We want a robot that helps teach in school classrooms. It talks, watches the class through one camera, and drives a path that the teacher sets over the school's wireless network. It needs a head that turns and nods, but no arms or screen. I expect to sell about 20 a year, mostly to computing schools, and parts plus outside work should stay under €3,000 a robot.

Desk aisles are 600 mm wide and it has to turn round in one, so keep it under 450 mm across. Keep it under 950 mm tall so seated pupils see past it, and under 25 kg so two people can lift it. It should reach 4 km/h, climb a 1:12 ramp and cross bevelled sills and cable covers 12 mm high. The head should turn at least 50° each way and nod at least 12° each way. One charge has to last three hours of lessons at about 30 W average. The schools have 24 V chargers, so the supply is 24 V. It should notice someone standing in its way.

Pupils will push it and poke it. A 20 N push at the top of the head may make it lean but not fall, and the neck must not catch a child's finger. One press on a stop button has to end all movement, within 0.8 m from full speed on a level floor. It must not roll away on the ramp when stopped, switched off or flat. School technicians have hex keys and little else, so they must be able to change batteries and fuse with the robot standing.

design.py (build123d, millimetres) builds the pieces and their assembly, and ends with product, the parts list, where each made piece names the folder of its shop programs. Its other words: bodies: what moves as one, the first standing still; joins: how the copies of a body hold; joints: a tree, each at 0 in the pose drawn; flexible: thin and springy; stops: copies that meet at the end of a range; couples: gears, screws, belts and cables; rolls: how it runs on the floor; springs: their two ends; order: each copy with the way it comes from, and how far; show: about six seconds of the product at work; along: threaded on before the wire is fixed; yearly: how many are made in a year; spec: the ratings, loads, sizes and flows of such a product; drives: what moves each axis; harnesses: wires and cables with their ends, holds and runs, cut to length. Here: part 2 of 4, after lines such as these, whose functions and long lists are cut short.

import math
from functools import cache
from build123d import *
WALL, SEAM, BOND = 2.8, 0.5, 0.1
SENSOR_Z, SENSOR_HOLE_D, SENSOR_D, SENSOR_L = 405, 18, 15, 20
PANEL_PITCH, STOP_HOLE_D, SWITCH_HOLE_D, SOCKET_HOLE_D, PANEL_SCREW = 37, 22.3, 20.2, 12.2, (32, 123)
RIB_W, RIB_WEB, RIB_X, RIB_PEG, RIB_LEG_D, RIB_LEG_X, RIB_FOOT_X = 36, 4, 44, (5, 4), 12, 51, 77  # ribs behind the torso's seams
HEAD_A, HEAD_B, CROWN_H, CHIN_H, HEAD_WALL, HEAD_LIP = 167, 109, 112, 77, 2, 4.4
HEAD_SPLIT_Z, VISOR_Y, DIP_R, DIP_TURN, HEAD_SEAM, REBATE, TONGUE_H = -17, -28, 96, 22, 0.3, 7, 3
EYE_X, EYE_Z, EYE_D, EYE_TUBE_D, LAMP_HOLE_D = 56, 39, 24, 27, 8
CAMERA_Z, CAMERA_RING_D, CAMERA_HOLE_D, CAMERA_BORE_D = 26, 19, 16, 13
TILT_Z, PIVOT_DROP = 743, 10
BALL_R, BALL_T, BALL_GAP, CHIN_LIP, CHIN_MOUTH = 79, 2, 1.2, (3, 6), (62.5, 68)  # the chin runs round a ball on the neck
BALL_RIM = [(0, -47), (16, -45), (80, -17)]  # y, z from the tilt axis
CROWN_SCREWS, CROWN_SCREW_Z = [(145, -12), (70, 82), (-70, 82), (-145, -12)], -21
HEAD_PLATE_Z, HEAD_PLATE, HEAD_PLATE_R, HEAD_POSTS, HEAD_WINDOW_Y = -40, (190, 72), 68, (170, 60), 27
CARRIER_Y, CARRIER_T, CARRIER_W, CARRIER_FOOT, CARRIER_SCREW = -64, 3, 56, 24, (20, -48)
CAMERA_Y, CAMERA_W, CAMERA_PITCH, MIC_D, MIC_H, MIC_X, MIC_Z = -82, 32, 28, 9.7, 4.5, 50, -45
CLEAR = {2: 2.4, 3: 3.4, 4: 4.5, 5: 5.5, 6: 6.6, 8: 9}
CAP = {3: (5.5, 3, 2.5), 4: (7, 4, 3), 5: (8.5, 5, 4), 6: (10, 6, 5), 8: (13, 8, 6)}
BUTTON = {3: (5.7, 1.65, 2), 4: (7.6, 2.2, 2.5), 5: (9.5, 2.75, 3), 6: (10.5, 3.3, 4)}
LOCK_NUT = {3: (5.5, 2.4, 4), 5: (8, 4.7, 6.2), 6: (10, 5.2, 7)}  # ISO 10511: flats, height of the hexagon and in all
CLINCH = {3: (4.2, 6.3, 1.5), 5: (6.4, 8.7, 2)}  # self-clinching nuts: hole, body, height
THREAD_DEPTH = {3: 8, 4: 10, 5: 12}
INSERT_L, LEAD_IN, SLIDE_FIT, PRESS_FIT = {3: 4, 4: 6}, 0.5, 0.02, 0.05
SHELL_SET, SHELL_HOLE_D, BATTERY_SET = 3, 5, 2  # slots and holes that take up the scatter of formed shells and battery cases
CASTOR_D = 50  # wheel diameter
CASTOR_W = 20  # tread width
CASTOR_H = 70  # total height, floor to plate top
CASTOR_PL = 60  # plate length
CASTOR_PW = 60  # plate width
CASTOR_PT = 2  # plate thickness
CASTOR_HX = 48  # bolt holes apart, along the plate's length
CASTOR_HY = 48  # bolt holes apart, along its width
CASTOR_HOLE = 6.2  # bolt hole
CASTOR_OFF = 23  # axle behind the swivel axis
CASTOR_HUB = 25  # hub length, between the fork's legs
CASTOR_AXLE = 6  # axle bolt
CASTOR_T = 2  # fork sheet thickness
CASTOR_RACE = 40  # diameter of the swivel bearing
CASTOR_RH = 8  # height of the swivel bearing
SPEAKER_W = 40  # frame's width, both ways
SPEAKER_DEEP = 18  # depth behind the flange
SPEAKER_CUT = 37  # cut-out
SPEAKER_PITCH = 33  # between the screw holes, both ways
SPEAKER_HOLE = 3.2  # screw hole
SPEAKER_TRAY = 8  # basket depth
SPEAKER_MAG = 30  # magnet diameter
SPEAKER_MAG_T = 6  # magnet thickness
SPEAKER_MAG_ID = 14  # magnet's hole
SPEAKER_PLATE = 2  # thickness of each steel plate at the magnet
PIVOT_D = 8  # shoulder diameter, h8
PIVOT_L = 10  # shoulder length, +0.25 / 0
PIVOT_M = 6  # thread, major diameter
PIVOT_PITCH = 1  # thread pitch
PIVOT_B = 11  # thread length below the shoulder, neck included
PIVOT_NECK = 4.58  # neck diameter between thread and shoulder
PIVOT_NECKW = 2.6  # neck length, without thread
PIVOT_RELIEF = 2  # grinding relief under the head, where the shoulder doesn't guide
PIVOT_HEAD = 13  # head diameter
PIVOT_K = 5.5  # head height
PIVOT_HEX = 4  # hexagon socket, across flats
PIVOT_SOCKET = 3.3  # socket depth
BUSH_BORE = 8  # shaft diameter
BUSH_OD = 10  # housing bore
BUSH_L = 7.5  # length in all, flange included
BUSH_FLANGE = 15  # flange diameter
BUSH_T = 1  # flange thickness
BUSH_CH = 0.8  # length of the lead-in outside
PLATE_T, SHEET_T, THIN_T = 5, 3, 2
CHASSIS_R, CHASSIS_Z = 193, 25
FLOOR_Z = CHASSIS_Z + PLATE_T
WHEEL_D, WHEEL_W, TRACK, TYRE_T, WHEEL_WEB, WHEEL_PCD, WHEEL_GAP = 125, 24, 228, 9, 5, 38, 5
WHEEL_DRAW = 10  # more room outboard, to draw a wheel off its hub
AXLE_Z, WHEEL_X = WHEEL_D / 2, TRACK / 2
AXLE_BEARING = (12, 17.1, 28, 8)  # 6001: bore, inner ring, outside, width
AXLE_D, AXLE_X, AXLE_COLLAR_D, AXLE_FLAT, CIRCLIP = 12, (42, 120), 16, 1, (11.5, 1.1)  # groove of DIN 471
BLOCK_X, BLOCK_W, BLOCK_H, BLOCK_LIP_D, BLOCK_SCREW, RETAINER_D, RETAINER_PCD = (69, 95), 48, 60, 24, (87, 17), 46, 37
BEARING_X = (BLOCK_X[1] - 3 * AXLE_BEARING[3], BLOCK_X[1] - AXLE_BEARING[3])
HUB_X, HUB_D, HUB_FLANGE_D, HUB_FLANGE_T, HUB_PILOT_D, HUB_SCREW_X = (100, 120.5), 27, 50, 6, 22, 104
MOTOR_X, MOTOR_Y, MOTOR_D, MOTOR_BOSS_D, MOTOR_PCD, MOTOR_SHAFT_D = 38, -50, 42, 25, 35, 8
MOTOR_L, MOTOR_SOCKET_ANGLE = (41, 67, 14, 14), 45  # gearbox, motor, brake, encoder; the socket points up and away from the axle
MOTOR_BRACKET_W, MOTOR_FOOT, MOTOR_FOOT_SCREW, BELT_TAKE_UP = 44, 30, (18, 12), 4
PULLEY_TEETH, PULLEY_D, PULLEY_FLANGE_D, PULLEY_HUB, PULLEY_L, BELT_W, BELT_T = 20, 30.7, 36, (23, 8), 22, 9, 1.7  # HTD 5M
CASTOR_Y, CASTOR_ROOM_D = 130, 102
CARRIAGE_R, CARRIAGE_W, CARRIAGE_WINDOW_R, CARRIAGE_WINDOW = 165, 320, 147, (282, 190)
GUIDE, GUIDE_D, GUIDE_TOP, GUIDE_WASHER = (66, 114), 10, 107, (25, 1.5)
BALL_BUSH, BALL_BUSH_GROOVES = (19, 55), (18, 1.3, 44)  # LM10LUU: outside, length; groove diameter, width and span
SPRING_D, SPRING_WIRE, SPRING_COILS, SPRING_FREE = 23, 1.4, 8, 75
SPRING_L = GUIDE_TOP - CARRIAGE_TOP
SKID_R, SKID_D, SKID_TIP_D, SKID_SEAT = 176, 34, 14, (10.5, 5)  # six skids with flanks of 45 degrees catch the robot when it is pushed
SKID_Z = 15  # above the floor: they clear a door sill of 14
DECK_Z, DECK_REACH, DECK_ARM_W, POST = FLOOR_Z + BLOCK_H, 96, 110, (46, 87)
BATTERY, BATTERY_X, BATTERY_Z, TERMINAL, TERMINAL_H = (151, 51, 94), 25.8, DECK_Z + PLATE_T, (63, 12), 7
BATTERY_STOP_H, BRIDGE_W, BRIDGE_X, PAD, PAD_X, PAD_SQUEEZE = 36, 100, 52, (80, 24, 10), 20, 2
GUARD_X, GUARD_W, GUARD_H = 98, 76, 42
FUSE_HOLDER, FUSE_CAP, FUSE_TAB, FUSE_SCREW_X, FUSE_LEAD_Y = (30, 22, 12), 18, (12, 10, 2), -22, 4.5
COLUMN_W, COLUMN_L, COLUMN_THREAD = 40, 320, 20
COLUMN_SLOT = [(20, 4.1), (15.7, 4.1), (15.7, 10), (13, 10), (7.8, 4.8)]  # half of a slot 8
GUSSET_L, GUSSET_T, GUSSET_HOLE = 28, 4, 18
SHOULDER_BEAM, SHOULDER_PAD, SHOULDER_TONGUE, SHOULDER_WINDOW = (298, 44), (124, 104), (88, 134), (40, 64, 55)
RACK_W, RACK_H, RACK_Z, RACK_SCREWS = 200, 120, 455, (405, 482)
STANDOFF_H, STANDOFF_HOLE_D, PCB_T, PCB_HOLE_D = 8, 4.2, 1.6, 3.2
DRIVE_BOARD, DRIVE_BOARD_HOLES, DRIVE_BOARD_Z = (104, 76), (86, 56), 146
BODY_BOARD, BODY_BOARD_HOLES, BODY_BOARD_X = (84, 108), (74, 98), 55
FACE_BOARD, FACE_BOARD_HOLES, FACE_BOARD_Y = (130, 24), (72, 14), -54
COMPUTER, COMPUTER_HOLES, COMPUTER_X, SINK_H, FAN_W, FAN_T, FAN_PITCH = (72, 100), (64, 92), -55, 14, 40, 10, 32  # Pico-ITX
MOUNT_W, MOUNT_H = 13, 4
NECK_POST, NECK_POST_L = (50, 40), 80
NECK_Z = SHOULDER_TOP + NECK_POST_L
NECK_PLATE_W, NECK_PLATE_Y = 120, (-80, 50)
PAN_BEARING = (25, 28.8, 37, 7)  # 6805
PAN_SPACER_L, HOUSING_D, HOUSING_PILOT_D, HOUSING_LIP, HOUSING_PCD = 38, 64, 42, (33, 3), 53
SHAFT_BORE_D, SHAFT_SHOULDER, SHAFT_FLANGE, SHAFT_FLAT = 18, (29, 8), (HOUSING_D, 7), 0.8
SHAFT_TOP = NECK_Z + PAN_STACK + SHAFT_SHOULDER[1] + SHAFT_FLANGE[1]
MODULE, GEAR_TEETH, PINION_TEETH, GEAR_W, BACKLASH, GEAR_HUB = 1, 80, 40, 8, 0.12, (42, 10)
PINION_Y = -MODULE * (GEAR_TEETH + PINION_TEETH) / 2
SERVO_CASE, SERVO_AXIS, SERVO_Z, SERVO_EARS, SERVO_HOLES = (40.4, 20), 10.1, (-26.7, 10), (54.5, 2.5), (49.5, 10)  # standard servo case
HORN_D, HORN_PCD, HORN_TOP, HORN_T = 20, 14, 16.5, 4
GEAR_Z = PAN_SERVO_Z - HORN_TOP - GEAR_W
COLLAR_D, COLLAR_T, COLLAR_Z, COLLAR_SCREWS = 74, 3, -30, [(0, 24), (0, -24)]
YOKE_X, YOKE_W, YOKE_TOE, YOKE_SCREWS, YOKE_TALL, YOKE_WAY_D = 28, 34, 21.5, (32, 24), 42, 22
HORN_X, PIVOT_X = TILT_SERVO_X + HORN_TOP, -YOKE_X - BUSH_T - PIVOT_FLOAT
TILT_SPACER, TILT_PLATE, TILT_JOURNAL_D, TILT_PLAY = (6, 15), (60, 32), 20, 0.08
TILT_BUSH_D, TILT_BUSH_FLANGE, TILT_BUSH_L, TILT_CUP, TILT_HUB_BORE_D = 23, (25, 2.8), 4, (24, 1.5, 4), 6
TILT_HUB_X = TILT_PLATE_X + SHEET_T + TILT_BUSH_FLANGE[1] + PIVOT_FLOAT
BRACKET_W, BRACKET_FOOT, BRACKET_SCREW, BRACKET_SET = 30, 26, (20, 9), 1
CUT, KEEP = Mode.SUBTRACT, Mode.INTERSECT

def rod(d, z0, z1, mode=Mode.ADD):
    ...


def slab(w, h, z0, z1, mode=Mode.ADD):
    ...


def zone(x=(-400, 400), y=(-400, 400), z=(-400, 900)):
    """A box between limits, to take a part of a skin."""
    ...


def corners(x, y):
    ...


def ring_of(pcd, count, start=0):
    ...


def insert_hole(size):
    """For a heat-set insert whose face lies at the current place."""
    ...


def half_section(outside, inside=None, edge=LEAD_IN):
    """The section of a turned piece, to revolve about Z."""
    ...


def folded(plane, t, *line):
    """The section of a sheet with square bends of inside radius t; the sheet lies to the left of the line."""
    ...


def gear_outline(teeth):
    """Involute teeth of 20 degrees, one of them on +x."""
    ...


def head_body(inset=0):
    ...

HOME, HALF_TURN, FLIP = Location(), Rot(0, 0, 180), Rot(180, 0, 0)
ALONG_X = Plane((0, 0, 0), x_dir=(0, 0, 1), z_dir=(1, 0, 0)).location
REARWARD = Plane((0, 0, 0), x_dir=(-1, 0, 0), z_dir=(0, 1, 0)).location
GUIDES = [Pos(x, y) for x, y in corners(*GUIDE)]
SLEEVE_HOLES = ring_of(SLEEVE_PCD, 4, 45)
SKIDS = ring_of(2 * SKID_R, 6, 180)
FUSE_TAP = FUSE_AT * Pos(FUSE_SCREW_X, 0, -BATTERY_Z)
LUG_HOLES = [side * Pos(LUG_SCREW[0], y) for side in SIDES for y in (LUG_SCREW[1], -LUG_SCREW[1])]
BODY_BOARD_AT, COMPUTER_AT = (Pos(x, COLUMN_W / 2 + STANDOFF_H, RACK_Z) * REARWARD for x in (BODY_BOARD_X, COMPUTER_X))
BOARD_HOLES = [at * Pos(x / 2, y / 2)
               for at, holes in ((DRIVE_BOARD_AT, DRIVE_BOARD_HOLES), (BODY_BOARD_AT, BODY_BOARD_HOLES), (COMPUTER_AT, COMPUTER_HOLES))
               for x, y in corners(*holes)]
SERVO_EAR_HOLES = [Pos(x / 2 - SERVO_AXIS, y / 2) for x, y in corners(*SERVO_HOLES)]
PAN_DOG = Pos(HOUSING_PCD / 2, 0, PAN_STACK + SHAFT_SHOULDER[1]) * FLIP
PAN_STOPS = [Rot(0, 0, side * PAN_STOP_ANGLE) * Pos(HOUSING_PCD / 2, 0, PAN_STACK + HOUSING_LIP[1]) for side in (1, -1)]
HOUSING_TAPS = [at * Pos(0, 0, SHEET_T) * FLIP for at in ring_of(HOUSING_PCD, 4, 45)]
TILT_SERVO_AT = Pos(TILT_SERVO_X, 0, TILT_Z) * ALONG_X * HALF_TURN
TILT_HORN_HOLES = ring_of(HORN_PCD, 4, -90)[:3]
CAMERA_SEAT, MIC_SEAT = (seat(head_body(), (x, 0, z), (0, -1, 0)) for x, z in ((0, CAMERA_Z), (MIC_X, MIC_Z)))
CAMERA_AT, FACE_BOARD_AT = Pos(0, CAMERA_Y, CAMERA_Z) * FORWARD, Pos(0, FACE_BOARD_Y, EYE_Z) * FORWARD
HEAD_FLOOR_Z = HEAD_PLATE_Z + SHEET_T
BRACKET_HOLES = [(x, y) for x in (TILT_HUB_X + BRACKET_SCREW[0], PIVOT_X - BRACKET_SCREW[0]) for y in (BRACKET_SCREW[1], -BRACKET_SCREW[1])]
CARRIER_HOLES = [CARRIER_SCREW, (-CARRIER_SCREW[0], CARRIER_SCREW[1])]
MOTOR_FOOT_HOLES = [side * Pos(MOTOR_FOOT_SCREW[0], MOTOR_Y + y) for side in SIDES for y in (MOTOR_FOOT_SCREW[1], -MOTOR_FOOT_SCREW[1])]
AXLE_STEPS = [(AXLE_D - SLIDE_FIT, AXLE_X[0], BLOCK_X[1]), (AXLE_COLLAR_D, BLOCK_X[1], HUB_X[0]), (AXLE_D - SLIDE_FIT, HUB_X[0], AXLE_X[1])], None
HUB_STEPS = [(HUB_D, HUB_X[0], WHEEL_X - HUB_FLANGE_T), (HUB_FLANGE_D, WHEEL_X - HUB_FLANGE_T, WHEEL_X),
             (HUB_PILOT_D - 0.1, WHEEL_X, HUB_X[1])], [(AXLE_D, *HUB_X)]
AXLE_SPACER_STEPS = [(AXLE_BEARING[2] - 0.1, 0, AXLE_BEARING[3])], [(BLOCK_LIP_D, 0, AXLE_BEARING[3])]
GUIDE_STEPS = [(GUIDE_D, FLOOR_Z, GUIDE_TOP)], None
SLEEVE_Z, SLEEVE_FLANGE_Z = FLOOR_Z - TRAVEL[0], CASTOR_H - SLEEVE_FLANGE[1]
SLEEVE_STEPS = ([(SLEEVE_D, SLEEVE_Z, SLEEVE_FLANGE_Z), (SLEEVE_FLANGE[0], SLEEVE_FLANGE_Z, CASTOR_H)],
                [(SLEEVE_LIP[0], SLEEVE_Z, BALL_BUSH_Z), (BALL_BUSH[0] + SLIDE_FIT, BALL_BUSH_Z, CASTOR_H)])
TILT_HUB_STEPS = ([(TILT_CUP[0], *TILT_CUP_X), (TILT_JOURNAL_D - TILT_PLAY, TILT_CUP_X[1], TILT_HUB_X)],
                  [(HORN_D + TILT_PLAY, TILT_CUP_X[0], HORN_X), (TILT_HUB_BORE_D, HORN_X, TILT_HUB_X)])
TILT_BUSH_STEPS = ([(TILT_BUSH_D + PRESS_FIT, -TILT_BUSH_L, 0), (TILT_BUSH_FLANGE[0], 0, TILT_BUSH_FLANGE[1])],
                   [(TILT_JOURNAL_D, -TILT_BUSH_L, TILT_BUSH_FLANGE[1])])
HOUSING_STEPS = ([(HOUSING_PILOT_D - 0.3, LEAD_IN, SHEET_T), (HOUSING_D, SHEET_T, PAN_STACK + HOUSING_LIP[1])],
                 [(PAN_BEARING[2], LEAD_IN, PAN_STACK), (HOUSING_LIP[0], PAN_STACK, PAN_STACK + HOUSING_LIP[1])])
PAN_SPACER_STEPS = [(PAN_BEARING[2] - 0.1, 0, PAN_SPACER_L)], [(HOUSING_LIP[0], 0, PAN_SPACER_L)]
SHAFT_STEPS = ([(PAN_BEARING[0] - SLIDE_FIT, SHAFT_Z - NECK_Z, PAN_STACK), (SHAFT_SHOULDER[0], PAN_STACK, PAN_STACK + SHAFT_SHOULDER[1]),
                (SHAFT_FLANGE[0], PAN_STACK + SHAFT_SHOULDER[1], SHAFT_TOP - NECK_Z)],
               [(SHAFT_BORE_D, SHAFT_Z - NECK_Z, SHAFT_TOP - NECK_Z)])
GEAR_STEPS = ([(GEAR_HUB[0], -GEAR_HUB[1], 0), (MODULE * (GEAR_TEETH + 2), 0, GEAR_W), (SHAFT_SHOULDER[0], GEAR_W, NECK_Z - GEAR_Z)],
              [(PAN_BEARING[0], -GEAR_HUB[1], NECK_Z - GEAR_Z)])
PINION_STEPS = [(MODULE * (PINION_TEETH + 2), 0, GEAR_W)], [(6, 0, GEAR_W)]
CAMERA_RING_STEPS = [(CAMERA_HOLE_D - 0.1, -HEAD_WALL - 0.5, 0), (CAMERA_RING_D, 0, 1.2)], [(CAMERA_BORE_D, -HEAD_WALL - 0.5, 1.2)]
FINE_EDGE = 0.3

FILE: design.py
def make_chin():
    rim, inset = HEAD_SPLIT_Z - HEAD_SEAM, HEAD_WALL + HEAD_SEAM
    with BuildPart() as chin:
        add(zone((-190, 190), (-190, 190), (-100, rim)))
        add(head_body(HEAD_WALL) & zone(z=(-100, rim - REBATE)), mode=CUT)
        with BuildSketch(Plane.XY.offset(rim)):  # tongues behind visor and crown
            Ellipse(*((r - inset) * math.sqrt(1 - (rim / (CHIN_H - inset)) ** 2) for r in (HEAD_A, HEAD_B)))
            Rectangle(2 * HEAD_A, 4 * REBATE - 2 * VISOR_Y, mode=CUT)
        extrude(amount=TONGUE_H)
        add(head_body(HEAD_LIP), mode=CUT)
        with Locations(CROWN_SCREWS):
            rod(12, -CHIN_H, rim)
        with GridLocations(*HEAD_POSTS, 2, 2):
            rod(10, -CHIN_H, HEAD_PLATE_Z)
        with Locations(MIC_SEAT):
            rod(MIC_D + 4, -HEAD_WALL - MIC_H - 1, -1)
        with BuildPart():  # a thick lip round the neck's ball
            with Locations((0, 0, -PIVOT_DROP)):
                Sphere(BALL_R + BALL_GAP + CHIN_LIP[0], rotation=(0, 0, 45))
            add(head_body(CHIN_LIP[1]), mode=CUT)
        add(head_body(), mode=KEEP)
        with Locations((0, 0, -PIVOT_DROP)):
            Sphere(BALL_R + BALL_GAP, rotation=(0, 0, 45), mode=CUT)
        with BuildSketch(Plane.XY.offset(HEAD_PLATE_Z)):  # blunts the lip
            Ellipse(*CHIN_MOUTH)
        extrude(amount=-CHIN_H, mode=CUT)
        with Locations(CROWN_SCREWS):
            rod(CLEAR[3], CROWN_SCREW_Z, 0, CUT)
            rod(8, -CHIN_H, CROWN_SCREW_Z, CUT)
        with Locations((0, 0, HEAD_PLATE_Z)), GridLocations(*HEAD_POSTS, 2, 2):
            insert_hole(3)
        with Locations(MIC_SEAT):
            rod(MIC_D + 2 * BOND, -10, -HEAD_WALL - 1, CUT)
            rod(2.5, -5, 1, CUT)
    return chin.part


def make_eye_lens():
    with BuildPart() as lens:
        rod(EYE_D - 2 * BOND, 0, HEAD_WALL)
    return lens.part


def make_camera_ring():
    with BuildPart() as ring:
        revolve(half_section(*CAMERA_RING_STEPS, FINE_EDGE), Axis.Z)
    return ring.part


def make_face_carrier():
    """Holds the camera before it and the face board behind; a black tube leads each lamp's light to its lens."""
    plate = Plane.XZ.offset(-CARRIER_Y)
    with BuildPart() as carrier:
        with BuildSketch(plate):
            with Locations((EYE_X, EYE_Z), (-EYE_X, EYE_Z)):
                Circle(EYE_TUBE_D / 2 + 1.5)
                Circle(EYE_TUBE_D / 2, mode=CUT)
        extrude(amount=HEAD_B)
        add(head_body(HEAD_WALL + 1), mode=KEEP)
        with BuildSketch(plate):
            with Locations((0, EYE_Z)):
                SlotCenterToCenter(2 * EYE_X, EYE_TUBE_D + 5)
            with Locations((0, (EYE_Z + HEAD_FLOOR_Z) / 2)):
                Rectangle(CARRIER_W, EYE_Z - HEAD_FLOOR_Z)
            with Locations((0, CAMERA_Z - 10)):  # way for the camera's plug
                RectangleRounded(20, 18, 3, mode=CUT)
            with Locations((EYE_X, EYE_Z), (-EYE_X, EYE_Z)):
                Circle(LAMP_HOLE_D / 2, mode=CUT)
        extrude(amount=-CARRIER_T)
        with Locations((0, CARRIER_Y + CARRIER_FOOT / 2)):
            slab(CARRIER_W, CARRIER_FOOT, HEAD_FLOOR_Z, HEAD_FLOOR_Z + CARRIER_T)
        with BuildSketch(Plane.YZ.offset(CARRIER_W / 2 - CARRIER_T), Plane.YZ.offset(-CARRIER_W / 2)):  # ribs
            Polygon((CARRIER_Y, HEAD_FLOOR_Z), (CARRIER_Y + CARRIER_FOOT, HEAD_FLOOR_Z), (CARRIER_Y, CAMERA_Z), align=None)
        extrude(amount=CARRIER_T)
        with Locations(CAMERA_AT), GridLocations(CAMERA_PITCH, CAMERA_PITCH, 2, 2):
            rod(6, CAMERA_Y - CARRIER_Y, 0)
            rod(1.7, -8, 0, CUT)
        with Locations(FACE_BOARD_AT), GridLocations(*FACE_BOARD_HOLES, 2, 2):
            rod(7, PCB_T, FACE_BOARD_Y - CARRIER_Y)
            rod(2.3, 0, 10, CUT)
        with Locations(CARRIER_HOLES):
            rod(CLEAR[3], HEAD_FLOOR_Z, HEAD_FLOOR_Z + CARRIER_T, CUT)
    return carrier.part


def make_head_plate():
    """Its disc swings inside the neck's ball; its window meets the yoke's cheeks 2 degrees beyond the tilt range."""
    with BuildPart() as plate:
        with BuildSketch() as outline:
            Rectangle(*HEAD_PLATE)
            Circle(HEAD_PLATE_R)
            fillet(outline.vertices(), 5)
            with Locations(((TILT_HUB_X + PIVOT_X) / 2, 0)):
                RectangleRounded(TILT_HUB_X - PIVOT_X + 4, 2 * HEAD_WINDOW_Y, 4, mode=CUT)
        extrude(amount=SHEET_T)
        with GridLocations(*HEAD_POSTS, 2, 2):
            Hole(CLEAR[3] / 2)
        with Locations(BRACKET_HOLES + CARRIER_HOLES):
            Hole(CLINCH[3][0] / 2)
    return plate.part


def head_bracket(holes, d):
    """An angle with its upright against x = 0 and its foot on z = 0."""
    axis_z = -PIVOT_DROP - HEAD_FLOOR_Z
    with BuildPart() as bracket:
        extrude(folded(Plane.XZ, SHEET_T, (0, axis_z + BRACKET_W / 2), (0, 0), (BRACKET_FOOT, 0)), BRACKET_W / 2, both=True)
        fillet(bracket.edges().filter_by(Axis.X).group_by(Axis.Z)[-1], 10)
        with BuildSketch(), Locations(BRACKET_SCREW, (BRACKET_SCREW[0], -BRACKET_SCREW[1])):  # the slots set the head's end float
            SlotCenterToCenter(BRACKET_SET, CLEAR[3])
        extrude(amount=SHEET_T, mode=CUT)
        with Locations([Pos(0, 0, axis_z) * ALONG_X * hole for hole in holes]):
            Hole(d / 2)
    return bracket.part


def make_horn_bracket():
    return head_bracket(TILT_HORN_HOLES, CLEAR[3])


def make_pivot_bracket():
    return head_bracket([HOME], BUSH_OD)


# ---- Neck
def yoke_cheek(height):
    """An angle on the neck's flange; the feet of the two cheeks lie one on the other."""
    with BuildPart() as cheek:
        extrude(folded(Plane.XZ, SHEET_T, (-YOKE_TOE, 0), (YOKE_X, 0), (YOKE_X, height)), YOKE_W / 2, both=True)
        fillet(cheek.edges().filter_by(Axis.X).group_by(Axis.Z)[-1], 5)
        rod(YOKE_WAY_D, 0, SHEET_T, CUT)  # wider than the shaft's bore, so that the loom meets no cut edge
        with GridLocations(*YOKE_SCREWS, 2, 2):
            Hole(CLEAR[3] / 2)
    return cheek.part


def make_servo_cheek():
    with BuildPart() as cheek:
        add(yoke_cheek(TILT_Z - SHAFT_TOP + YOKE_TALL))
        with Locations(Pos(0, 0, -SHAFT_TOP) * TILT_SERVO_AT):
            with Locations((-SERVO_AXIS, 0)):
                slab(SERVO_CASE[0] + 0.5, SERVO_CASE[1] + 0.5, 0, 10, CUT)
            with Locations(SERVO_EAR_HOLES):
                rod(CLEAR[3], 0, 10, CUT)
    return cheek.part


def make_pivot_cheek():
    axis_z = TILT_Z - SHAFT_TOP - SHEET_T
    with BuildPart() as cheek:
        add(yoke_cheek(axis_z + YOKE_W / 2))
        with Locations(Pos(0, 0, axis_z) * ALONG_X):
            Hole(PIVOT_M / 2 + 0.05)
    return cheek.part


def make_tilt_plate():
    """Stands off the servo's cheek, and holds the bush in which the tilt hub runs."""
    with BuildPart() as plate:
        with BuildSketch(), Locations((-SERVO_AXIS, 0)):
            RectangleRounded(*TILT_PLATE, 6)
        extrude(amount=SHEET_T)
        Hole(TILT_BUSH_D / 2)
        with Locations(SERVO_EAR_HOLES):  # the play in these holes lets the bush find the hub
            Hole(CLEAR[3] / 2)
    return plate.part


def make_tilt_bush():
    with BuildPart() as bush:
        revolve(half_section(*TILT_BUSH_STEPS, FINE_EDGE), Axis.Z)
    return bush.part


def make_tilt_hub():
    with BuildPart() as hub:
        revolve(half_section(*TILT_HUB_STEPS, FINE_EDGE), Axis.Z)
        with Locations(TILT_HORN_HOLES):
            rod(CLEAR[3], HORN_X, TILT_HUB_X, CUT)
    return hub.part


def make_neck_collar():
    """A ball about the tilt axis fills the chin's opening at every angle, so that no gap opens or closes on a finger."""
    centre = Pos(0, 0, TILT_Z - SHAFT_TOP)
    with BuildPart() as collar:
        with Locations(centre):
            Sphere(BALL_R)
            Sphere(BALL_R - BALL_T, mode=CUT)
        with BuildSketch(Plane(centre * Plane.YZ.location)):
            Polygon(*BALL_RIM, (BALL_RIM[-1][0], BALL_R + 1), (0, BALL_R + 1), align=None)
            mirror(about=Plane.YZ)
        extrude(amount=BALL_R + 1, both=True, mode=CUT)
        rod(COLLAR_D, COLLAR_Z, COLLAR_T)
        rod(COLLAR_D - 2 * COLLAR_T, COLLAR_Z, -COLLAR_T, CUT)
        rod(SHAFT_FLANGE[0] + 0.6, -COLLAR_T, 0, CUT)
        slab(2 * YOKE_X + 1, YOKE_W + 1, 0, COLLAR_T, CUT)  # the cheeks are clamped metal to metal
        with Locations(COLLAR_SCREWS):
            Hole(CLEAR[3] / 2)
    return collar.part


def make_neck_shaft():
    with BuildPart() as shaft:
        revolve(half_section(*SHAFT_STEPS), Axis.Z)
        with GridLocations(*YOKE_SCREWS, 2, 2):
            Hole(3 / 2)
        with Locations(COLLAR_SCREWS):
            Hole(3 / 2)
        with Locations(PAN_DOG):
            Hole(4 / 2)
        add(zone(x=(PAN_BEARING[0] / 2 - SHAFT_FLAT, 400), z=(-400, GEAR_Z - NECK_Z)), mode=CUT)  # flat for the set screw
    return shaft.part


def make_neck_housing():
    with BuildPart() as housing:
        revolve(half_section(*HOUSING_STEPS), Axis.Z)
        with Locations(HOUSING_TAPS + PAN_STOPS):
            rod(4, -THREAD_DEPTH[4], 0, CUT)
    return housing.part


def make_neck_spacer():
    with BuildPart() as spacer:
        revolve(half_section(*PAN_SPACER_STEPS, FINE_EDGE), Axis.Z)
    return spacer.part


def make_neck_retainer():
    with BuildPart() as retainer:
        rod(HOUSING_D, 0, SHEET_T)
        Hole(HOUSING_LIP[0] / 2)
        with Locations(ring_of(HOUSING_PCD, 4, 45)):
            Hole(CLEAR[4] / 2)
    return retainer.part


def make_neck_plate():
    with BuildPart() as plate:
        with BuildSketch():
            with Locations((0, sum(NECK_PLATE_Y) / 2)):
                RectangleRounded(NECK_PLATE_W, NECK_PLATE_Y[1] - NECK_PLATE_Y[0], 10)
            with Locations((-SERVO_AXIS, PINION_Y)):
                Rectangle(SERVO_CASE[0] + 0.5, SERVO_CASE[1] + 0.5, mode=CUT)
        extrude(amount=SHEET_T)
        Hole(HOUSING_PILOT_D / 2)
        with Locations(ring_of(HOUSING_PCD, 4, 45)):
            Hole(CLEAR[4] / 2)
        with Locations(*corners(*NECK_POST), (RIB_LEG_X, 0), (-RIB_LEG_X, 0)):
            Hole(CLEAR[5] / 2)
        with Locations((0, PINION_Y)), Locations(SERVO_EAR_HOLES):  # the play in these holes sets the mesh
            Hole(CLEAR[3] / 2)
    return plate.part


def toothed(steps, teeth):
    with BuildPart() as gear:
        revolve(half_section(*steps, FINE_EDGE), Axis.Z)
        with BuildSketch():
            Circle(MODULE * teeth)
            Circle(MODULE * (teeth / 2 - 3), mode=CUT)
        extrude(amount=GEAR_W, mode=CUT)
        with BuildSketch():
            add(gear_outline(teeth))
            Circle(MODULE * (teeth / 2 - 4), mode=CUT)
        extrude(amount=GEAR_W)
    return gear.part


def make_pan_gear():
    with BuildPart() as gear:
        add(toothed(GEAR_STEPS, GEAR_TEETH))
        with Locations(Pos(0, 0, -GEAR_HUB[1] / 2) * ALONG_X):
            rod(4, 0, GEAR_HUB[0], CUT)
    return gear.part


def make_pan_pinion():
    with BuildPart() as pinion:
        add(toothed(PINION_STEPS, PINION_TEETH))
        with Locations(ring_of(HORN_PCD, 4)):
            Hole(CLEAR[3] / 2)
    return pinion.part


# ---- Chassis and drive
def make_chassis():
    with BuildPart() as chassis:
        with BuildSketch():
            Circle(CHASSIS_R)
            with GridLocations(TRACK + WHEEL_DRAW, 0, 2, 1):
                RectangleRounded(WHEEL_W + 2 * WHEEL_GAP + WHEEL_DRAW, WHEEL_D + 2 * WHEEL_GAP, WHEEL_GAP, mode=CUT)
            with GridLocations(0, 2 * CASTOR_Y, 1, 2):
                Circle(CASTOR_ROOM_D / 2, mode=CUT)
            with Locations(MOTOR_FOOT_HOLES):  # the slots tension the belts
                SlotCenterToCenter(BELT_TAKE_UP, CLEAR[5], rotation=90, mode=CUT)
        extrude(amount=PLATE_T)
        with Locations(corners(*BLOCK_SCREW) + corners(*POST)):
            Hole(CLEAR[5] / 2)
        with Locations(SKIDS):
            Hole(5 / 2)
        with Locations(GUIDES):  # the posts find their places in the ball bushes before they are tightened
            Hole(CLEAR[5] / 2)
    return chassis.part


def make_skid():
    """Hangs under the chassis, whose underside is z = 0."""
    height = CHASSIS_Z - SKID_Z
    with BuildPart() as skid:
        Cone(SKID_TIP_D / 2, SKID_D / 2, height, align=(Align.CENTER, Align.CENTER, Align.MAX))
        fillet(skid.edges().sort_by(Axis.Z)[0], 2)
        rod(SKID_D - 3, -height, 0, KEEP)  # blunts the rim
        rod(SKID_SEAT[0], -height, -SKID_SEAT[1], CUT)
        Hole(CLEAR[5] / 2)
    return skid.part


BLOCK_TAPS = [Pos(z - AXLE_Z, y, BLOCK_SCREW[0]) * Rot(0, turn, 0) for z, turn in ((FLOOR_Z, -90), (DECK_Z, 90))
              for y in (BLOCK_SCREW[1], -BLOCK_SCREW[1])]


def make_bearing_block():
    """Z runs along the axle, X upward."""
    with BuildPart() as block:
        with Locations((FLOOR_Z + BLOCK_H / 2 - AXLE_Z, 0)):
            slab(BLOCK_H, BLOCK_W, *BLOCK_X)
        rod(BLOCK_LIP_D, *BLOCK_X, CUT)
        rod(AXLE_BEARING[2], BEARING_X[0], BLOCK_X[1], CUT)
        chamfer(block.edges().filter_by(GeomType.CIRCLE).sort_by(Axis.Z)[-1], LEAD_IN)
        with Locations(ring_of(RETAINER_PCD, 4)):
            rod(3, BLOCK_X[1] - THREAD_DEPTH[3], BLOCK_X[1], CUT)
        with Locations(BLOCK_TAPS):
            rod(5, -THREAD_DEPTH[5], 0, CUT)
    return block.part


def make_bearing_retainer():
    with BuildPart() as retainer:
        rod(RETAINER_D, 0, THIN_T)
        Hole(BLOCK_LIP_D / 2)
        with Locations(ring_of(RETAINER_PCD, 4)):
            Hole(CLEAR[3] / 2)
    return retainer.part


def make_axle_spacer():
    with BuildPart() as spacer:
        revolve(half_section(*AXLE_SPACER_STEPS, FINE_EDGE), Axis.Z)
    return spacer.part


AXLE_FLATS = [(AXLE_X[0] + 1, AXLE_X[0] + PULLEY_HUB[1] - 1), (HUB_SCREW_X - 3, HUB_SCREW_X + 3)]


def make_axle():
    with BuildPart() as axle:
        revolve(half_section(*AXLE_STEPS), Axis.Z)
        with BuildSketch(Plane.XY.offset(BEARING_X[0])):
            Circle(AXLE_D)
            Circle(CIRCLIP[0] / 2, mode=CUT)
        extrude(amount=-CIRCLIP[1], mode=CUT)
        for span in AXLE_FLATS:
            add(zone(x=(AXLE_D / 2 - AXLE_FLAT, 400), z=span), mode=CUT)
        rod(5, AXLE_X[1] - THREAD_DEPTH[5], AXLE_X[1], CUT)
    return axle.part


def make_wheel_hub():
    with BuildPart() as hub:
        revolve(half_section(*HUB_STEPS), Axis.Z)
        with Locations(ring_of(WHEEL_PCD, 4, 45)):
            rod(4, *HUB_X, CUT)
        with Locations(Pos(0, 0, HUB_SCREW_X) * ALONG_X):
            rod(4, 0, HUB_D, CUT)
    return hub.part


def make_motor_bracket():
    """The motor's face lies against x = 0, the foot on z = 0."""
    axis_z = AXLE_Z - FLOOR_Z
    with BuildPart() as bracket:
        extrude(folded(Plane.XZ, SHEET_T, (-MOTOR_FOOT, 0), (SHEET_T, 0), (SHEET_T, axis_z + MOTOR_BRACKET_W / 2)), MOTOR_BRACKET_W / 2, both=True)
        fillet(bracket.edges().filter_by(Axis.X).group_by(Axis.Z)[-1], 8)
        with Locations((MOTOR_FOOT_SCREW[0] - MOTOR_X, 0)), GridLocations(0, 2 * MOTOR_FOOT_SCREW[1], 1, 2):
            Hole(CLINCH[5][0] / 2)
        with Locations(Pos(0, 0, axis_z) * ALONG_X):
            Hole(MOTOR_BOSS_D / 2 + 0.15)
            with Locations(ring_of(MOTOR_PCD, 4, 45)):
                Hole(CLEAR[4] / 2)
    return bracket.part


def make_castor_carriage():
    """A ring round the drives, with room to draw each wheel off its hub."""
    with BuildPart() as plate:
        with BuildSketch(mode=Mode.PRIVATE) as window:
            Circle(CARRIAGE_WINDOW_R)
            Rectangle(*CARRIAGE_WINDOW, mode=KEEP)
            fillet(window.vertices(), PLATE_T)
        with BuildSketch():
            Circle(CARRIAGE_R)
            Rectangle(CARRIAGE_W, 3 * CARRIAGE_R, mode=KEEP)  # flats clear the skirt's laps
            add(window.sketch, mode=CUT)
        extrude(amount=PLATE_T)
        with GridLocations(0, 2 * CASTOR_Y, 1, 2), GridLocations(CASTOR_HY, CASTOR_HX, 2, 2):
            Hole(CLEAR[6] / 2)
        with Locations(GUIDES):
            Hole(BALL_BUSH[0] / 2 + 0.25)
            with Locations(SLEEVE_HOLES):
                Hole(CLEAR[4] / 2)
    return plate.part


def make_guide_post():
    with BuildPart() as post:
        revolve(half_section(*GUIDE_STEPS), Axis.Z)
        rod(5, FLOOR_Z, FLOOR_Z + THREAD_DEPTH[5], CUT)
        rod(5, GUIDE_TOP - THREAD_DEPTH[5], GUIDE_TOP, CUT)
    return post.part


def make_guide_sleeve():
    """Holds a ball bush square under the carriage."""
    with BuildPart() as sleeve:
        revolve(half_section(*SLEEVE_STEPS), Axis.Z)
        with Locations(SLEEVE_HOLES):
            rod(4, SLEEVE_FLANGE_Z, CASTOR_H, CUT)
    return sleeve.part


def make_castor_spring():
    with BuildPart() as spring:
        rod(SPRING_D, 0, SPRING_L)  # the envelope of its coils
        Hole(SPRING_D / 2 - SPRING_WIRE)
    return spring.part


# ---- Frame
def make_battery_deck():
    with BuildPart() as deck:
        with BuildSketch() as outline:
            Rectangle(2 * DECK_REACH, BRIDGE_W)
            Rectangle(DECK_ARM_W, 2 * DECK_REACH)
            fillet(outline.vertices(), 5)
        extrude(amount=PLATE_T)
        with Locations(corners(*BLOCK_SCREW) + corners(*POST)):
            Hole(CLEAR[5] / 2)
    return deck.part


def make_battery_stop():
    """With the front stop off, the batteries slide forward from under the bridge, between the guide posts."""
    with BuildPart() as stop:
        extrude(folded(Plane.YZ, THIN_T, (BATTERY[0] / 2, BATTERY_STOP_H), (BATTERY[0] / 2, 0), (DECK_REACH, 0)), DECK_ARM_W / 2, both=True)
        fillet(stop.edges().filter_by(Axis.Y).group_by(Axis.Z)[-1], 6)
        with BuildSketch(), Locations(corners(*POST)[:2]):
            SlotCenterToCenter(BATTERY_SET, CLEAR[5], rotation=90)
        extrude(amount=THIN_T, mode=CUT)
    return stop.part


def make_wheel_guard():
    """Keeps the drive board's leads off the left wheel."""
    with BuildPart() as guard:
        extrude(folded(Plane.XZ, THIN_T, (2 * BLOCK_SCREW[0] - DECK_REACH, 0), (GUARD_X, 0), (GUARD_X, GUARD_H)), GUARD_W / 2, both=True)
        fillet(guard.edges().filter_by(Axis.X).group_by(Axis.Z)[-1], 6)
        with Locations(corners(*BLOCK_SCREW)[::3]):
            Hole(CLEAR[5] / 2)
    return guard.part


def make_battery_bridge():
    """Stands over the bearing blocks, holds the batteries down, and carries the column and the drive board."""
    x, top = BRIDGE_X, BATTERY[2] + PAD[2]
    with BuildPart() as bridge:
        extrude(folded(Plane.XZ, SHEET_T, (-DECK_REACH, 0), (-x, 0), (-x, top), (x, top), (x, 0), (DECK_REACH, 0)), BRIDGE_W / 2, both=True)
        Hole(CLEAR[8] / 2)
        with GridLocations(COLUMN_W + 2 * GUSSET_HOLE, 0, 2, 1):
            Hole(CLEAR[5] / 2)
        with Locations(corners(*BLOCK_SCREW)):
            Hole(CLEAR[5] / 2)
        with Locations(FUSE_TAP):
            rod(3, -SHEET_T, 0, CUT)
        with Locations([Pos(0, 0, -BATTERY_Z) * hole for hole in BOARD_HOLES[:4]]):
            rod(STANDOFF_HOLE_D, -STANDOFF_H, 0, CUT)
    return bridge.part


def make_battery_pad():
    """Its bevelled ends lead the battery in."""
    thick = PAD[2] + PAD_SQUEEZE
    with BuildPart() as pad:
        with BuildSketch(Plane.XZ):
            Trapezoid(PAD[0] + thick, thick, 45, rotation=180)
        extrude(amount=PAD[1] / 2, both=True)
    return pad.part


def column_section():
    with BuildSketch() as section:
        Rectangle(COLUMN_W, COLUMN_W)
        chamfer(section.vertices(), 1.5)
        with PolarLocations(0, 4):
            Polygon(*COLUMN_SLOT, *((x, -y) for x, y in COLUMN_SLOT[::-1]), align=None, mode=CUT)
    return section.sketch


def make_column():
    with BuildPart() as column:
        extrude(column_section(), COLUMN_L)
        Hole(6.8 / 2)
        rod(8, 0, COLUMN_THREAD, CUT)
        rod(8, COLUMN_L - COLUMN_THREAD, COLUMN_L, CUT)
    return column.part


def make_shoulder_plate():
    with BuildPart() as plate:
        with BuildSketch() as outline:
            Rectangle(*SHOULDER_BEAM)
            Rectangle(*SHOULDER_PAD)
            Rectangle(*SHOULDER_TONGUE, align=(Align.CENTER, Align.MIN))
            fillet(outline.vertices(), 6)
            with Locations((0, SHOULDER_WINDOW[2])):  # way for the looms
                RectangleRounded(*SHOULDER_WINDOW[:2], 8, mode=CUT)
            with Locations(LUG_HOLES):
                SlotCenterToCenter(SHELL_SET, CLEAR[4], mode=CUT)
        extrude(amount=PLATE_T)
        Hole(CLEAR[8] / 2)
        with GridLocations(COLUMN_W + 2 * GUSSET_HOLE, 0, 2, 1):
            Hole(CLEAR[5] / 2)
        with Locations(corners(*NECK_POST)):
            Hole(CLEAR[5] / 2)
        with Locations(corners(*PANEL_SCREW)[:2]):
            Hole(CLEAR[4] / 2)
    return plate.part

RACK_AT = Pos(0, COLUMN_W / 2, RACK_Z) * REARWARD


def make_electronics_plate():
    with BuildPart() as plate:
        with BuildSketch():
            RectangleRounded(RACK_W, RACK_H, 6)
        extrude(amount=SHEET_T)
        with Locations([(0, z - RACK_Z) for z in RACK_SCREWS]):
            Hole(CLEAR[5] / 2)
        with Locations([RACK_AT.inverse() * hole for hole in BOARD_HOLES[4:]]):
            Hole(STANDOFF_HOLE_D / 2)
    return plate.part


def bare_board(size, holes):
    with BuildPart() as board:
        slab(*size, 0, PCB_T)
        with GridLocations(*holes, 2, 2):
            Hole(PCB_HOLE_D / 2)
    return board.part


def make_drive_board():
    return bare_board(DRIVE_BOARD, DRIVE_BOARD_HOLES)


def make_body_board():
    return bare_board(BODY_BOARD, BODY_BOARD_HOLES)


def make_face_board():
    return bare_board(FACE_BOARD, FACE_BOARD_HOLES)


def make_screw(size, length, button=False):
    d, h, key = (BUTTON if button else CAP)[size]
    with BuildPart() as screw:
        with BuildSketch(Plane.XZ):
            crown = [(d / 2, 0.2 * h), (0.42 * d, 0.65 * h), (0.26 * d, h)] if button else [(d / 2, 0.9 * h), (0.45 * d, h)]
            Polygon((0, -length), (size / 2, -length), (size / 2, 0), (d / 2, 0), *crown, (0, h), align=None)
        revolve(axis=Axis.Z)
        with BuildSketch(Plane.XY.offset(h)):
            RegularPolygon(key / 2, 6, major_radius=False)
        extrude(amount=-0.55 * h, mode=CUT)
    return screw.part


def make_set_screw(size, length):
    with BuildPart() as screw:
        rod(size, -length, 0)
        with BuildSketch():
            RegularPolygon(size / 4, 6, major_radius=False)
        extrude(amount=-size / 2, mode=CUT)
    return screw.part


def make_tapping_screw(size, length):
    with BuildPart() as screw:
        rod(1.85 * size, 0, 0.75 * size)
        fillet(screw.edges().sort_by(Axis.Z)[-1], 0.4 * size)
        rod(size, -length, 0)
        with PolarLocations(0, 2, angular_range=180):
            slab(size, size / 5, 0.3 * size, size, CUT)
    return screw.part


def make_pivot_screw():
    down = (Align.CENTER, Align.CENTER, Align.MAX)
    with BuildPart() as screw:
        with Locations((0, 0, PIVOT_L + PIVOT_K)):
            Cylinder(PIVOT_HEAD / 2, PIVOT_K, align=down)
        chamfer(screw.edges().group_by(Axis.Z)[-1], 0.04 * PIVOT_HEAD)
        with BuildSketch(Plane.XY.offset(PIVOT_L + PIVOT_K)):
            RegularPolygon(PIVOT_HEX / 2, 6, major_radius=False)
        extrude(amount=-PIVOT_SOCKET, mode=Mode.SUBTRACT)
        with Locations((0, 0, PIVOT_L)):
            Cylinder(0.47 * PIVOT_D, PIVOT_RELIEF, align=down)
        with Locations((0, 0, PIVOT_L - PIVOT_RELIEF)):
            Cylinder(PIVOT_D / 2, PIVOT_L - PIVOT_RELIEF, align=down)  # the ground shoulder
        chamfer(screw.edges().group_by(Axis.Z)[0], 0.03 * PIVOT_D)
        Cylinder(PIVOT_NECK / 2, PIVOT_NECKW, align=down)
        with Locations((0, 0, -PIVOT_NECKW)):
            Cylinder(PIVOT_M / 2, PIVOT_B - PIVOT_NECKW, align=down)  # the thread, at its major diameter
        chamfer(screw.edges().group_by(Axis.Z)[0], 0.6 * PIVOT_PITCH)
    return screw.part


def make_nut(size, flats, height):
    with BuildPart() as nut:
        with BuildSketch():
            RegularPolygon(flats / 2, 6, major_radius=False)
            Circle(size / 2, mode=CUT)
        extrude(amount=height)
    return nut.part


def make_lock_nut(size):
    flats, hexagon, height = LOCK_NUT[size]
    with BuildPart() as nut:
        add(make_nut(size, flats, hexagon))
        with Locations((0, 0, (hexagon + height) / 2)):
            Cone(0.47 * flats, 0.4 * flats, height - hexagon)
        Hole(size / 2)
    return nut.part


def make_clinch_nut(size):
    shank, body, height = CLINCH[size]
    with BuildPart() as nut:
        rod(body, 0, height)
        rod(shank, -0.9, 0)
        Hole(size / 2)
    return nut.part


def make_hex_post(length):
    with BuildPart() as post:
        add(make_nut(5, 8, length))
        rod(5, THREAD_DEPTH[5], length - THREAD_DEPTH[5])
    return post.part


def make_ring(bore, d, z0, z1):
    """A washer, a spacer or a heat-set insert."""
    with BuildPart() as ring:
        rod(d, z0, z1)
        rod(bore, z0, z1, CUT)
    return ring.part


def make_bearing_ring(bearing, outer):
    bore, split, d, width = bearing
    with BuildPart() as ring:
        add(make_ring(split + 0.1, d, 0, width) if outer else make_ring(bore, split, 0, width))
        chamfer(ring.edges().filter_by(GeomType.CIRCLE).group_by(SortBy.RADIUS)[-outer], FINE_EDGE)
    return ring.part


def make_standoff():
    with BuildPart() as standoff:
        rod(STANDOFF_HOLE_D, 0, STANDOFF_H)
        Hole(3 / 2)
    return standoff.part


def make_circlip():
    with BuildPart() as clip:
        rod(15.5, -1, 0)
        rod(CIRCLIP[0], -1, 0, CUT)
        with Locations((7, 0)):
            slab(6, 2, -1, 0, CUT)
    return clip.part


def make_bush():
    with BuildPart() as bush:
        with Locations((0, 0, BUSH_T - BUSH_L)):
            Cylinder(BUSH_OD / 2, BUSH_L, align=(Align.CENTER, Align.CENTER, Align.MIN))
        chamfer(bush.edges().filter_by(GeomType.CIRCLE).sort_by(Axis.Z)[0], BUSH_CH, BUSH_CH * math.tan(math.radians(30)),
                reference=bush.faces().filter_by(GeomType.CYLINDER)[0])
        Cylinder(BUSH_FLANGE / 2, BUSH_T, align=(Align.CENTER, Align.CENTER, Align.MIN))
        Cylinder(BUSH_BORE / 2, 3 * BUSH_L, mode=Mode.SUBTRACT)
        rims = bush.edges().filter_by(GeomType.CIRCLE)
        chamfer(rims.group_by(Axis.Z)[-1].sort_by(SortBy.RADIUS)[0], 0.3 * BUSH_T)
        fillet(rims.group_by(Axis.Z)[-1].sort_by(SortBy.RADIUS)[-1], 0.2 * BUSH_T)
    return bush.part


def make_ball_bush():
    (d, length), (groove_d, groove_w, groove_span) = BALL_BUSH, BALL_BUSH_GROOVES
    with BuildPart() as bush:
        rod(d, 0, length)
        chamfer(bush.edges().filter_by(GeomType.CIRCLE), FINE_EDGE)
        with BuildSketch(*(Plane.XY.offset((length + side * (groove_span - groove_w)) / 2) for side in (1, -1))):
            Circle(d)
            Circle(groove_d / 2, mode=CUT)
        extrude(amount=groove_w / 2, both=True, mode=CUT)
        rod(GUIDE_D + 2 * SLIDE_FIT, 0, length, CUT)  # without its balls
    return bush.part


def make_fuse_holder():
    length, width, height = FUSE_HOLDER
    with BuildPart() as holder:
        slab(length, width, 0, height)
        fillet(holder.edges().filter_by(Axis.X), 2)
        with BuildSketch(Plane.YZ.offset(FUSE_CAP - length / 2)), Locations((0, height / 2)):  # edge of the cap
            Rectangle(width, height)
            RectangleRounded(width - 1, height - 1, 2, mode=CUT)
        extrude(amount=SEAM, mode=CUT)
        with Locations((-(length + FUSE_TAB[0]) / 2, 0)):
            slab(*FUSE_TAB[:2], 0, FUSE_TAB[2])
        with Locations((FUSE_SCREW_X, 0)):
            Hole(CLEAR[3] / 2)
    return holder.part


def make_slot_nut():
    """The column's face is z = 0."""
    with BuildPart() as nut:
        slab(16, 13, -9, COLUMN_SLOT[1][0] - COLUMN_W / 2)
        slab(16, 7.8, -9, -1)
        Hole(5 / 2)
    return nut.part


def make_gusset():
    with BuildPart() as gusset:
        with BuildSketch(Plane.XZ):
            Polygon((0, 0), (GUSSET_L, 0), (GUSSET_L, GUSSET_T), (GUSSET_T, GUSSET_L), (0, GUSSET_L), align=None)
        extrude(amount=GUSSET_L / 2, both=True)
        add(zone((GUSSET_T, 50), (-11, 11), (GUSSET_T, 50)), mode=CUT)
        with Locations(Pos(GUSSET_HOLE, 0), Pos(0, 0, GUSSET_HOLE) * ALONG_X):
            Hole(CLEAR[5] / 2)
    return gusset.part


def make_tie_mount():
    """The loom lies along x, on the bridge."""
    with BuildPart() as mount:
        slab(MOUNT_W, MOUNT_W, 0, 1.2)
        slab(MOUNT_W - 3, 4, 1.2, MOUNT_H)
        slab(4, 4, 1.2, MOUNT_H - 1.2, CUT)
    return mount.part


MOTOR_SOCKET = Rot(0, 0, -MOTOR_SOCKET_ANGLE) * Pos(0, MOTOR_D / 2 + 2, -sum(MOTOR_L[:3])) * Rot(-90, 0, 0)


def socket(w, h, deep):
    """A shrouded header whose mouth is the current place."""
    slab(w + 1.6, h + 1.6, -deep - 1, 0)
    slab(w + 0.2, h + 0.2, -deep, 0, CUT)


def make_gear_motor():
    gearbox, can, brake, encoder = MOTOR_L
    with BuildPart() as motor:
        rod(MOTOR_D, -gearbox, 0)
        rod(MOTOR_D - 1, -gearbox - can, -gearbox)
        rod(MOTOR_D - 2, -gearbox - can - brake, -gearbox - can)
        rod(MOTOR_D - 4, -gearbox - can - brake - encoder, -gearbox - can - brake)
        rod(MOTOR_BOSS_D, 0, 2.5)
        rod(MOTOR_SHAFT_D + 0.1, -16, 3, CUT)
        with Locations(ring_of(MOTOR_PCD, 4, 45)):
            rod(4, -8, 0, CUT)
        with Locations(MOTOR_SOCKET):
            socket(12.9, 6.9, 6)
    return motor.part


def make_motor_shaft():
    with BuildPart() as shaft:
        rod(MOTOR_SHAFT_D, -16, 22)
        add(zone(x=(MOTOR_SHAFT_D / 2 - 1, 10), z=(6, 30)), mode=CUT)
    return shaft.part


def make_pulley(bore):
    hub_d, hub_l = PULLEY_HUB
    with BuildPart() as pulley:
        with BuildSketch(Plane.XY.offset(hub_l)):
            Circle(PULLEY_D / 2)
            with PolarLocations(PULLEY_D / 2 - 0.6, PULLEY_TEETH):
                Circle(1.55, mode=CUT)
        extrude(amount=PULLEY_L - hub_l)
        rod(hub_d, 0, hub_l)
        rod(PULLEY_FLANGE_D, hub_l, hub_l + 1.5)
        rod(PULLEY_FLANGE_D, PULLEY_L - 1.5, PULLEY_L)
        Hole(bore / 2)
        with Locations(Pos(0, 0, hub_l / 2) * ALONG_X):
            rod(4, 0, hub_d, CUT)
    return pulley.part


def make_belt():
    with BuildPart() as belt:  # without its teeth
        with BuildSketch():
            with Locations((0, -MOTOR_Y / 2)):
                SlotCenterToCenter(-MOTOR_Y, PULLEY_D + 2 * BELT_T, rotation=90)
                SlotCenterToCenter(-MOTOR_Y, PULLEY_D, rotation=90, mode=CUT)
        extrude(amount=BELT_W / 2, both=True)
    return belt.part


def make_wheel():
    rim = WHEEL_D - 2 * TYRE_T
    with BuildPart() as wheel:
        rod(rim, -WHEEL_W / 2, WHEEL_W / 2)
        rod(rim - 8, -WHEEL_W, 0, CUT)
        rod(rim - 8, WHEEL_WEB, WHEEL_W, CUT)
        Hole(HUB_PILOT_D / 2)
        with Locations(ring_of(WHEEL_PCD, 4, 45)):
            Hole(CLEAR[4] / 2)
        with Locations(ring_of(74, 8)):
            Hole(9)
    return wheel.part


def make_tyre():
    with BuildPart() as tyre:
        rod(WHEEL_D, -WHEEL_W / 2, WHEEL_W / 2)
        fillet(tyre.edges().filter_by(GeomType.CIRCLE), 6)
        Hole(WHEEL_D / 2 - TYRE_T)
    return tyre.part


def make_castor_plate():
    with BuildPart() as plate:
        with Locations((0, 0, -CASTOR_PT / 2)):
            Box(CASTOR_PL, CASTOR_PW, CASTOR_PT)
        fillet(plate.edges().filter_by(Axis.Z), 2.5 * CASTOR_PT)
        with GridLocations(CASTOR_HX, CASTOR_HY, 2, 2):
            Hole(CASTOR_HOLE / 2)
        with Locations((0, 0, -CASTOR_PT)):  # upper ball race
            Cone(0.36 * CASTOR_RACE, 0.46 * CASTOR_RACE, 0.45 * CASTOR_RH, rotation=(180, 0, 0), align=(Align.CENTER, Align.CENTER, Align.MIN))
        floor = CASTOR_PT + CASTOR_RH + CASTOR_T
        with Locations((0, 0, -floor / 2 - 0.2)):  # king pin, riveted under the fork
            Cylinder(CASTOR_AXLE / 2 + 1, floor + 0.4)
        with Locations((0, 0, -floor - 0.2)):
            Cone(0.8 * CASTOR_AXLE + 1, 0.6 * CASTOR_AXLE, 0.3 * CASTOR_AXLE, rotation=(180, 0, 0), align=(Align.CENTER, Align.CENTER, Align.MIN))
        Cylinder(0.8 * CASTOR_AXLE, CASTOR_PT, mode=Mode.SUBTRACT)  # the pin's head lies sunk in the plate
    return plate.part


def make_castor_fork():
    top, axle = -CASTOR_PT - CASTOR_RH, CASTOR_D / 2 - CASTOR_H
    with BuildPart() as fork:
        with BuildSketch(Plane.YZ):  # bent sheet: a crown and two legs
            with Locations((0, top - CASTOR_H)):
                RectangleRounded(CASTOR_HUB + 2 * CASTOR_T, 2 * CASTOR_H, 2.5 * CASTOR_T)
                RectangleRounded(CASTOR_HUB, 2 * CASTOR_H - 2 * CASTOR_T, 1.5 * CASTOR_T, mode=Mode.SUBTRACT)
        extrude(amount=2 * CASTOR_D, both=True)
        with BuildSketch(Plane.XZ):  # outline from the side
            with Locations((-CASTOR_OFF, axle)):
                Circle(1.3 * CASTOR_AXLE)
            with Locations((0, top - CASTOR_RH / 2)):
                Rectangle(CASTOR_RACE, CASTOR_RH)
            make_hull()
        extrude(amount=CASTOR_D, both=True, mode=Mode.INTERSECT)
        with Locations((0, 0, top)):  # lower ball race
            Cone(CASTOR_RACE / 2, 0.46 * CASTOR_RACE, 0.5 * CASTOR_RH, align=(Align.CENTER, Align.CENTER, Align.MIN))
        with Locations((0, 0, top)):
            Cylinder(CASTOR_AXLE / 2 + 1.1, 3 * CASTOR_RH, mode=Mode.SUBTRACT)
        with Locations(Location((-CASTOR_OFF, 0, axle), (90, 0, 0))):
            Cylinder(CASTOR_AXLE / 2, CASTOR_HUB + 2 * CASTOR_T + 1.6 * CASTOR_AXLE)
        for side in (-1, 1):  # bolt head and nut
            with BuildSketch(Plane((-CASTOR_OFF, side * (CASTOR_HUB / 2 + CASTOR_T), axle), (1, 0, 0), (0, side, 0))):
                RegularPolygon(0.8 * CASTOR_AXLE, 6, major_radius=False)
            extrude(amount=0.65 * CASTOR_AXLE)
    return fork.part


def make_castor_wheel():
    with BuildPart() as wheel:
        with Locations(Location((-CASTOR_OFF, 0, CASTOR_D / 2 - CASTOR_H), (90, 0, 0))):
            Cylinder(CASTOR_D / 2, CASTOR_W)
        fillet(wheel.edges().filter_by(GeomType.CIRCLE), 0.16 * CASTOR_W)
        for side in (-1, 1):
            with Locations(Location((-CASTOR_OFF, side * CASTOR_W / 2, CASTOR_D / 2 - CASTOR_H), (90, 0, 0))):
                Cylinder(0.38 * CASTOR_D, 0.06 * CASTOR_W, mode=Mode.SUBTRACT)  # the rim lies in from the tread
                Cylinder(0.33 * CASTOR_D, 0.6 * CASTOR_W, mode=Mode.SUBTRACT)
        with Locations(Location((-CASTOR_OFF, 0, CASTOR_D / 2 - CASTOR_H), (90, 0, 0))):
            Cylinder(0.9 * CASTOR_AXLE + 2, CASTOR_HUB - 0.4)
            Cylinder(CASTOR_AXLE / 2 + 0.1, 2 * CASTOR_HUB, mode=Mode.SUBTRACT)
    return wheel.part


def make_battery():
    with BuildPart() as battery:
        slab(*BATTERY[:2], 0, BATTERY[2])
        fillet(battery.edges().filter_by(Axis.Z), 3)
        with Locations(TERMINAL, (TERMINAL[0], -TERMINAL[1])):
            slab(6.3, 0.8, BATTERY[2], BATTERY[2] + TERMINAL_H)
    return battery.part


SERVO_LEAD = Pos(SERVO_CASE[0] / 2 - SERVO_AXIS, 0, SERVO_Z[0] + 4) * Rot(0, 90, 0) * Rot(0, 0, 90)


def make_servo():
    with BuildPart() as servo:
        with Locations((-SERVO_AXIS, 0)):
            slab(*SERVO_CASE, *SERVO_Z)
            slab(SERVO_EARS[0], SERVO_CASE[1], 0, SERVO_EARS[1])
        with Locations(SERVO_EAR_HOLES):
            Hole(CLEAR[3] / 2)  # the bore of its eyelets, which are drawn as one with the ears
        rod(13, SERVO_Z[1], HORN_TOP - HORN_T - 0.9)
        rod(6, 0, HORN_TOP, CUT)
    return servo.part


def make_servo_horn():
    with BuildPart() as horn:
        rod(HORN_D, HORN_TOP - HORN_T, HORN_TOP)
        with Locations(ring_of(HORN_PCD, 4)):
            rod(3, 0, HORN_TOP, CUT)
        rod(5.9, 0, HORN_TOP)
    return horn.part


COMPUTER_SOCKETS = {name: Pos(x, y, PCB_T + 6) * Rot(0, 0, turn) for name, x, y,
                    turn in (("power", -30, -28, 90), ("io", -30, 4, 90), ("usb", -14, 42, 0), ("fan", 0, -40, 0))}
FAN_AT = COMPUTER_AT * Pos(4, 0, SINK_H)


def make_computer():
    with BuildPart() as computer:
        add(bare_board(COMPUTER, COMPUTER_HOLES))
        with Locations(COMPUTER_AT.inverse() * FAN_AT):  # heat sink
            slab(FAN_W + 2, FAN_W + 10, PCB_T - SINK_H, 0)
            with GridLocations(4.4, 0, 6, 1):
                slab(2.8, FAN_W + 10, -8, 0, CUT)
            with GridLocations(FAN_PITCH, FAN_PITCH, 2, 2):
                rod(3, -THREAD_DEPTH[3], 0, CUT)
        with Locations((14, 41)):  # network and USB ports for service
            slab(26, 18, PCB_T, SINK_H)
        for name, w, h in (("power", 12.3, 5.7), ("io", 21.8, 4.5), ("usb", 9.8, 4.5), ("fan", 5.8, 4.5)):
            with Locations(COMPUTER_SOCKETS[name]):
                socket(w, h, 5)
    return computer.part


def make_fan():
    with BuildPart() as fan:
        with BuildSketch():
            RectangleRounded(FAN_W, FAN_W, 3)
            Circle(FAN_W / 2 - 1.5, mode=CUT)
            Circle(10)
            with GridLocations(FAN_PITCH, FAN_PITCH, 2, 2):
                Circle(CLEAR[3] / 2, mode=CUT)
        extrude(amount=FAN_T)
        slab(FAN_W - 1, 2, 0, 1.5)
        with Locations([at * Pos(0, 0, 6) * Rot(40, 0, 0) for at in ring_of(26, 7)]):
            Box(9, 8, 0.8)
    return fan.part


CAMERA_SOCKETS = {"usb": Pos(0, -9, -5.5) * FLIP, "mic": Pos(0, -CAMERA_W / 2, PCB_T + 3) * Rot(90, 0, 0)}


def make_camera():
    with BuildPart() as camera:
        slab(CAMERA_W, CAMERA_W, 0, PCB_T)
        with GridLocations(CAMERA_PITCH, CAMERA_PITCH, 2, 2):
            Hole(CLEAR[2] / 2)
        slab(16, 16, PCB_T, 8)
        rod(12, 8, 15)  # M12 lens
        rod(14, 15, 19)
        rod(8, 18.5, 19, CUT)
        for name, w in (("usb", 9.8), ("mic", 5.8)):
            with Locations(CAMERA_SOCKETS[name]):
                socket(w, 4.5, 4.5)
    return camera.part


def make_microphone():
    with BuildPart() as microphone:
        rod(MIC_D, -MIC_H, 0)
    return microphone.part


def make_range_sensor():
    with BuildPart() as sensor:
        rod(SENSOR_D, -SENSOR_L, 0)
        rod(SENSOR_D - 2, -1, 0, CUT)
    return sensor.part


def make_speaker_frame():
    a, b = SPEAKER_CUT / 2 - 1.5, min(SPEAKER_MAG / 2 + 3, SPEAKER_CUT / 2 - 2)
    with BuildPart() as frame:
        with BuildSketch(Plane.XZ):  # 0.8 mm sheet, pressed to a bowl
            with BuildLine():
                Polyline((0, -SPEAKER_TRAY), (b, -SPEAKER_TRAY), (a + 0.9, 0), (a + 0.9, 0.8), (a, 0.8), (b - 0.9, -SPEAKER_TRAY + 0.8),
                         (0, -SPEAKER_TRAY + 0.8), close=True)
            make_face()
        revolve(axis=Axis.Z)
        with PolarLocations((a + b) / 2, 4):
            with Locations((0, 0, -SPEAKER_TRAY * 0.48)):
                Box(12, SPEAKER_CUT * 0.42, SPEAKER_TRAY * 0.5, mode=Mode.SUBTRACT)  # windows behind the cone
        with BuildSketch():
            with BuildSketch(mode=Mode.PRIVATE) as rounds:
                Circle(SPEAKER_W / 2)
                with GridLocations(SPEAKER_PITCH, SPEAKER_PITCH, 2, 2):
                    Circle(SPEAKER_HOLE)
            make_hull(rounds.sketch.edges())
            Circle(a, mode=Mode.SUBTRACT)
            with GridLocations(SPEAKER_PITCH, SPEAKER_PITCH, 2, 2):
                Circle(SPEAKER_HOLE / 2, mode=Mode.SUBTRACT)
        extrude(amount=0.8)
        with Locations((0, 0, -SPEAKER_TRAY), (0, 0, -SPEAKER_TRAY - SPEAKER_PLATE - SPEAKER_MAG_T)):
            Cylinder(SPEAKER_MAG / 2 - 1, SPEAKER_PLATE, align=(Align.CENTER, Align.CENTER, Align.MAX))
        with Locations((0, 0, -SPEAKER_TRAY)):
            Cylinder(SPEAKER_MAG_ID / 2 - 2, SPEAKER_DEEP - SPEAKER_TRAY, align=(Align.CENTER, Align.CENTER, Align.MAX))  # the pole
    return frame.part


def make_speaker_magnet():
    with BuildPart() as magnet:
        with Locations((0, 0, -SPEAKER_TRAY - SPEAKER_PLATE)):
            Cylinder(SPEAKER_MAG / 2, SPEAKER_MAG_T, align=(Align.CENTER, Align.CENTER, Align.MAX))
            Cylinder(SPEAKER_MAG_ID / 2, SPEAKER_MAG_T, align=(Align.CENTER, Align.CENTER, Align.MAX), mode=Mode.SUBTRACT)
        chamfer(magnet.edges().filter_by(GeomType.CIRCLE), 0.5)
    return magnet.part
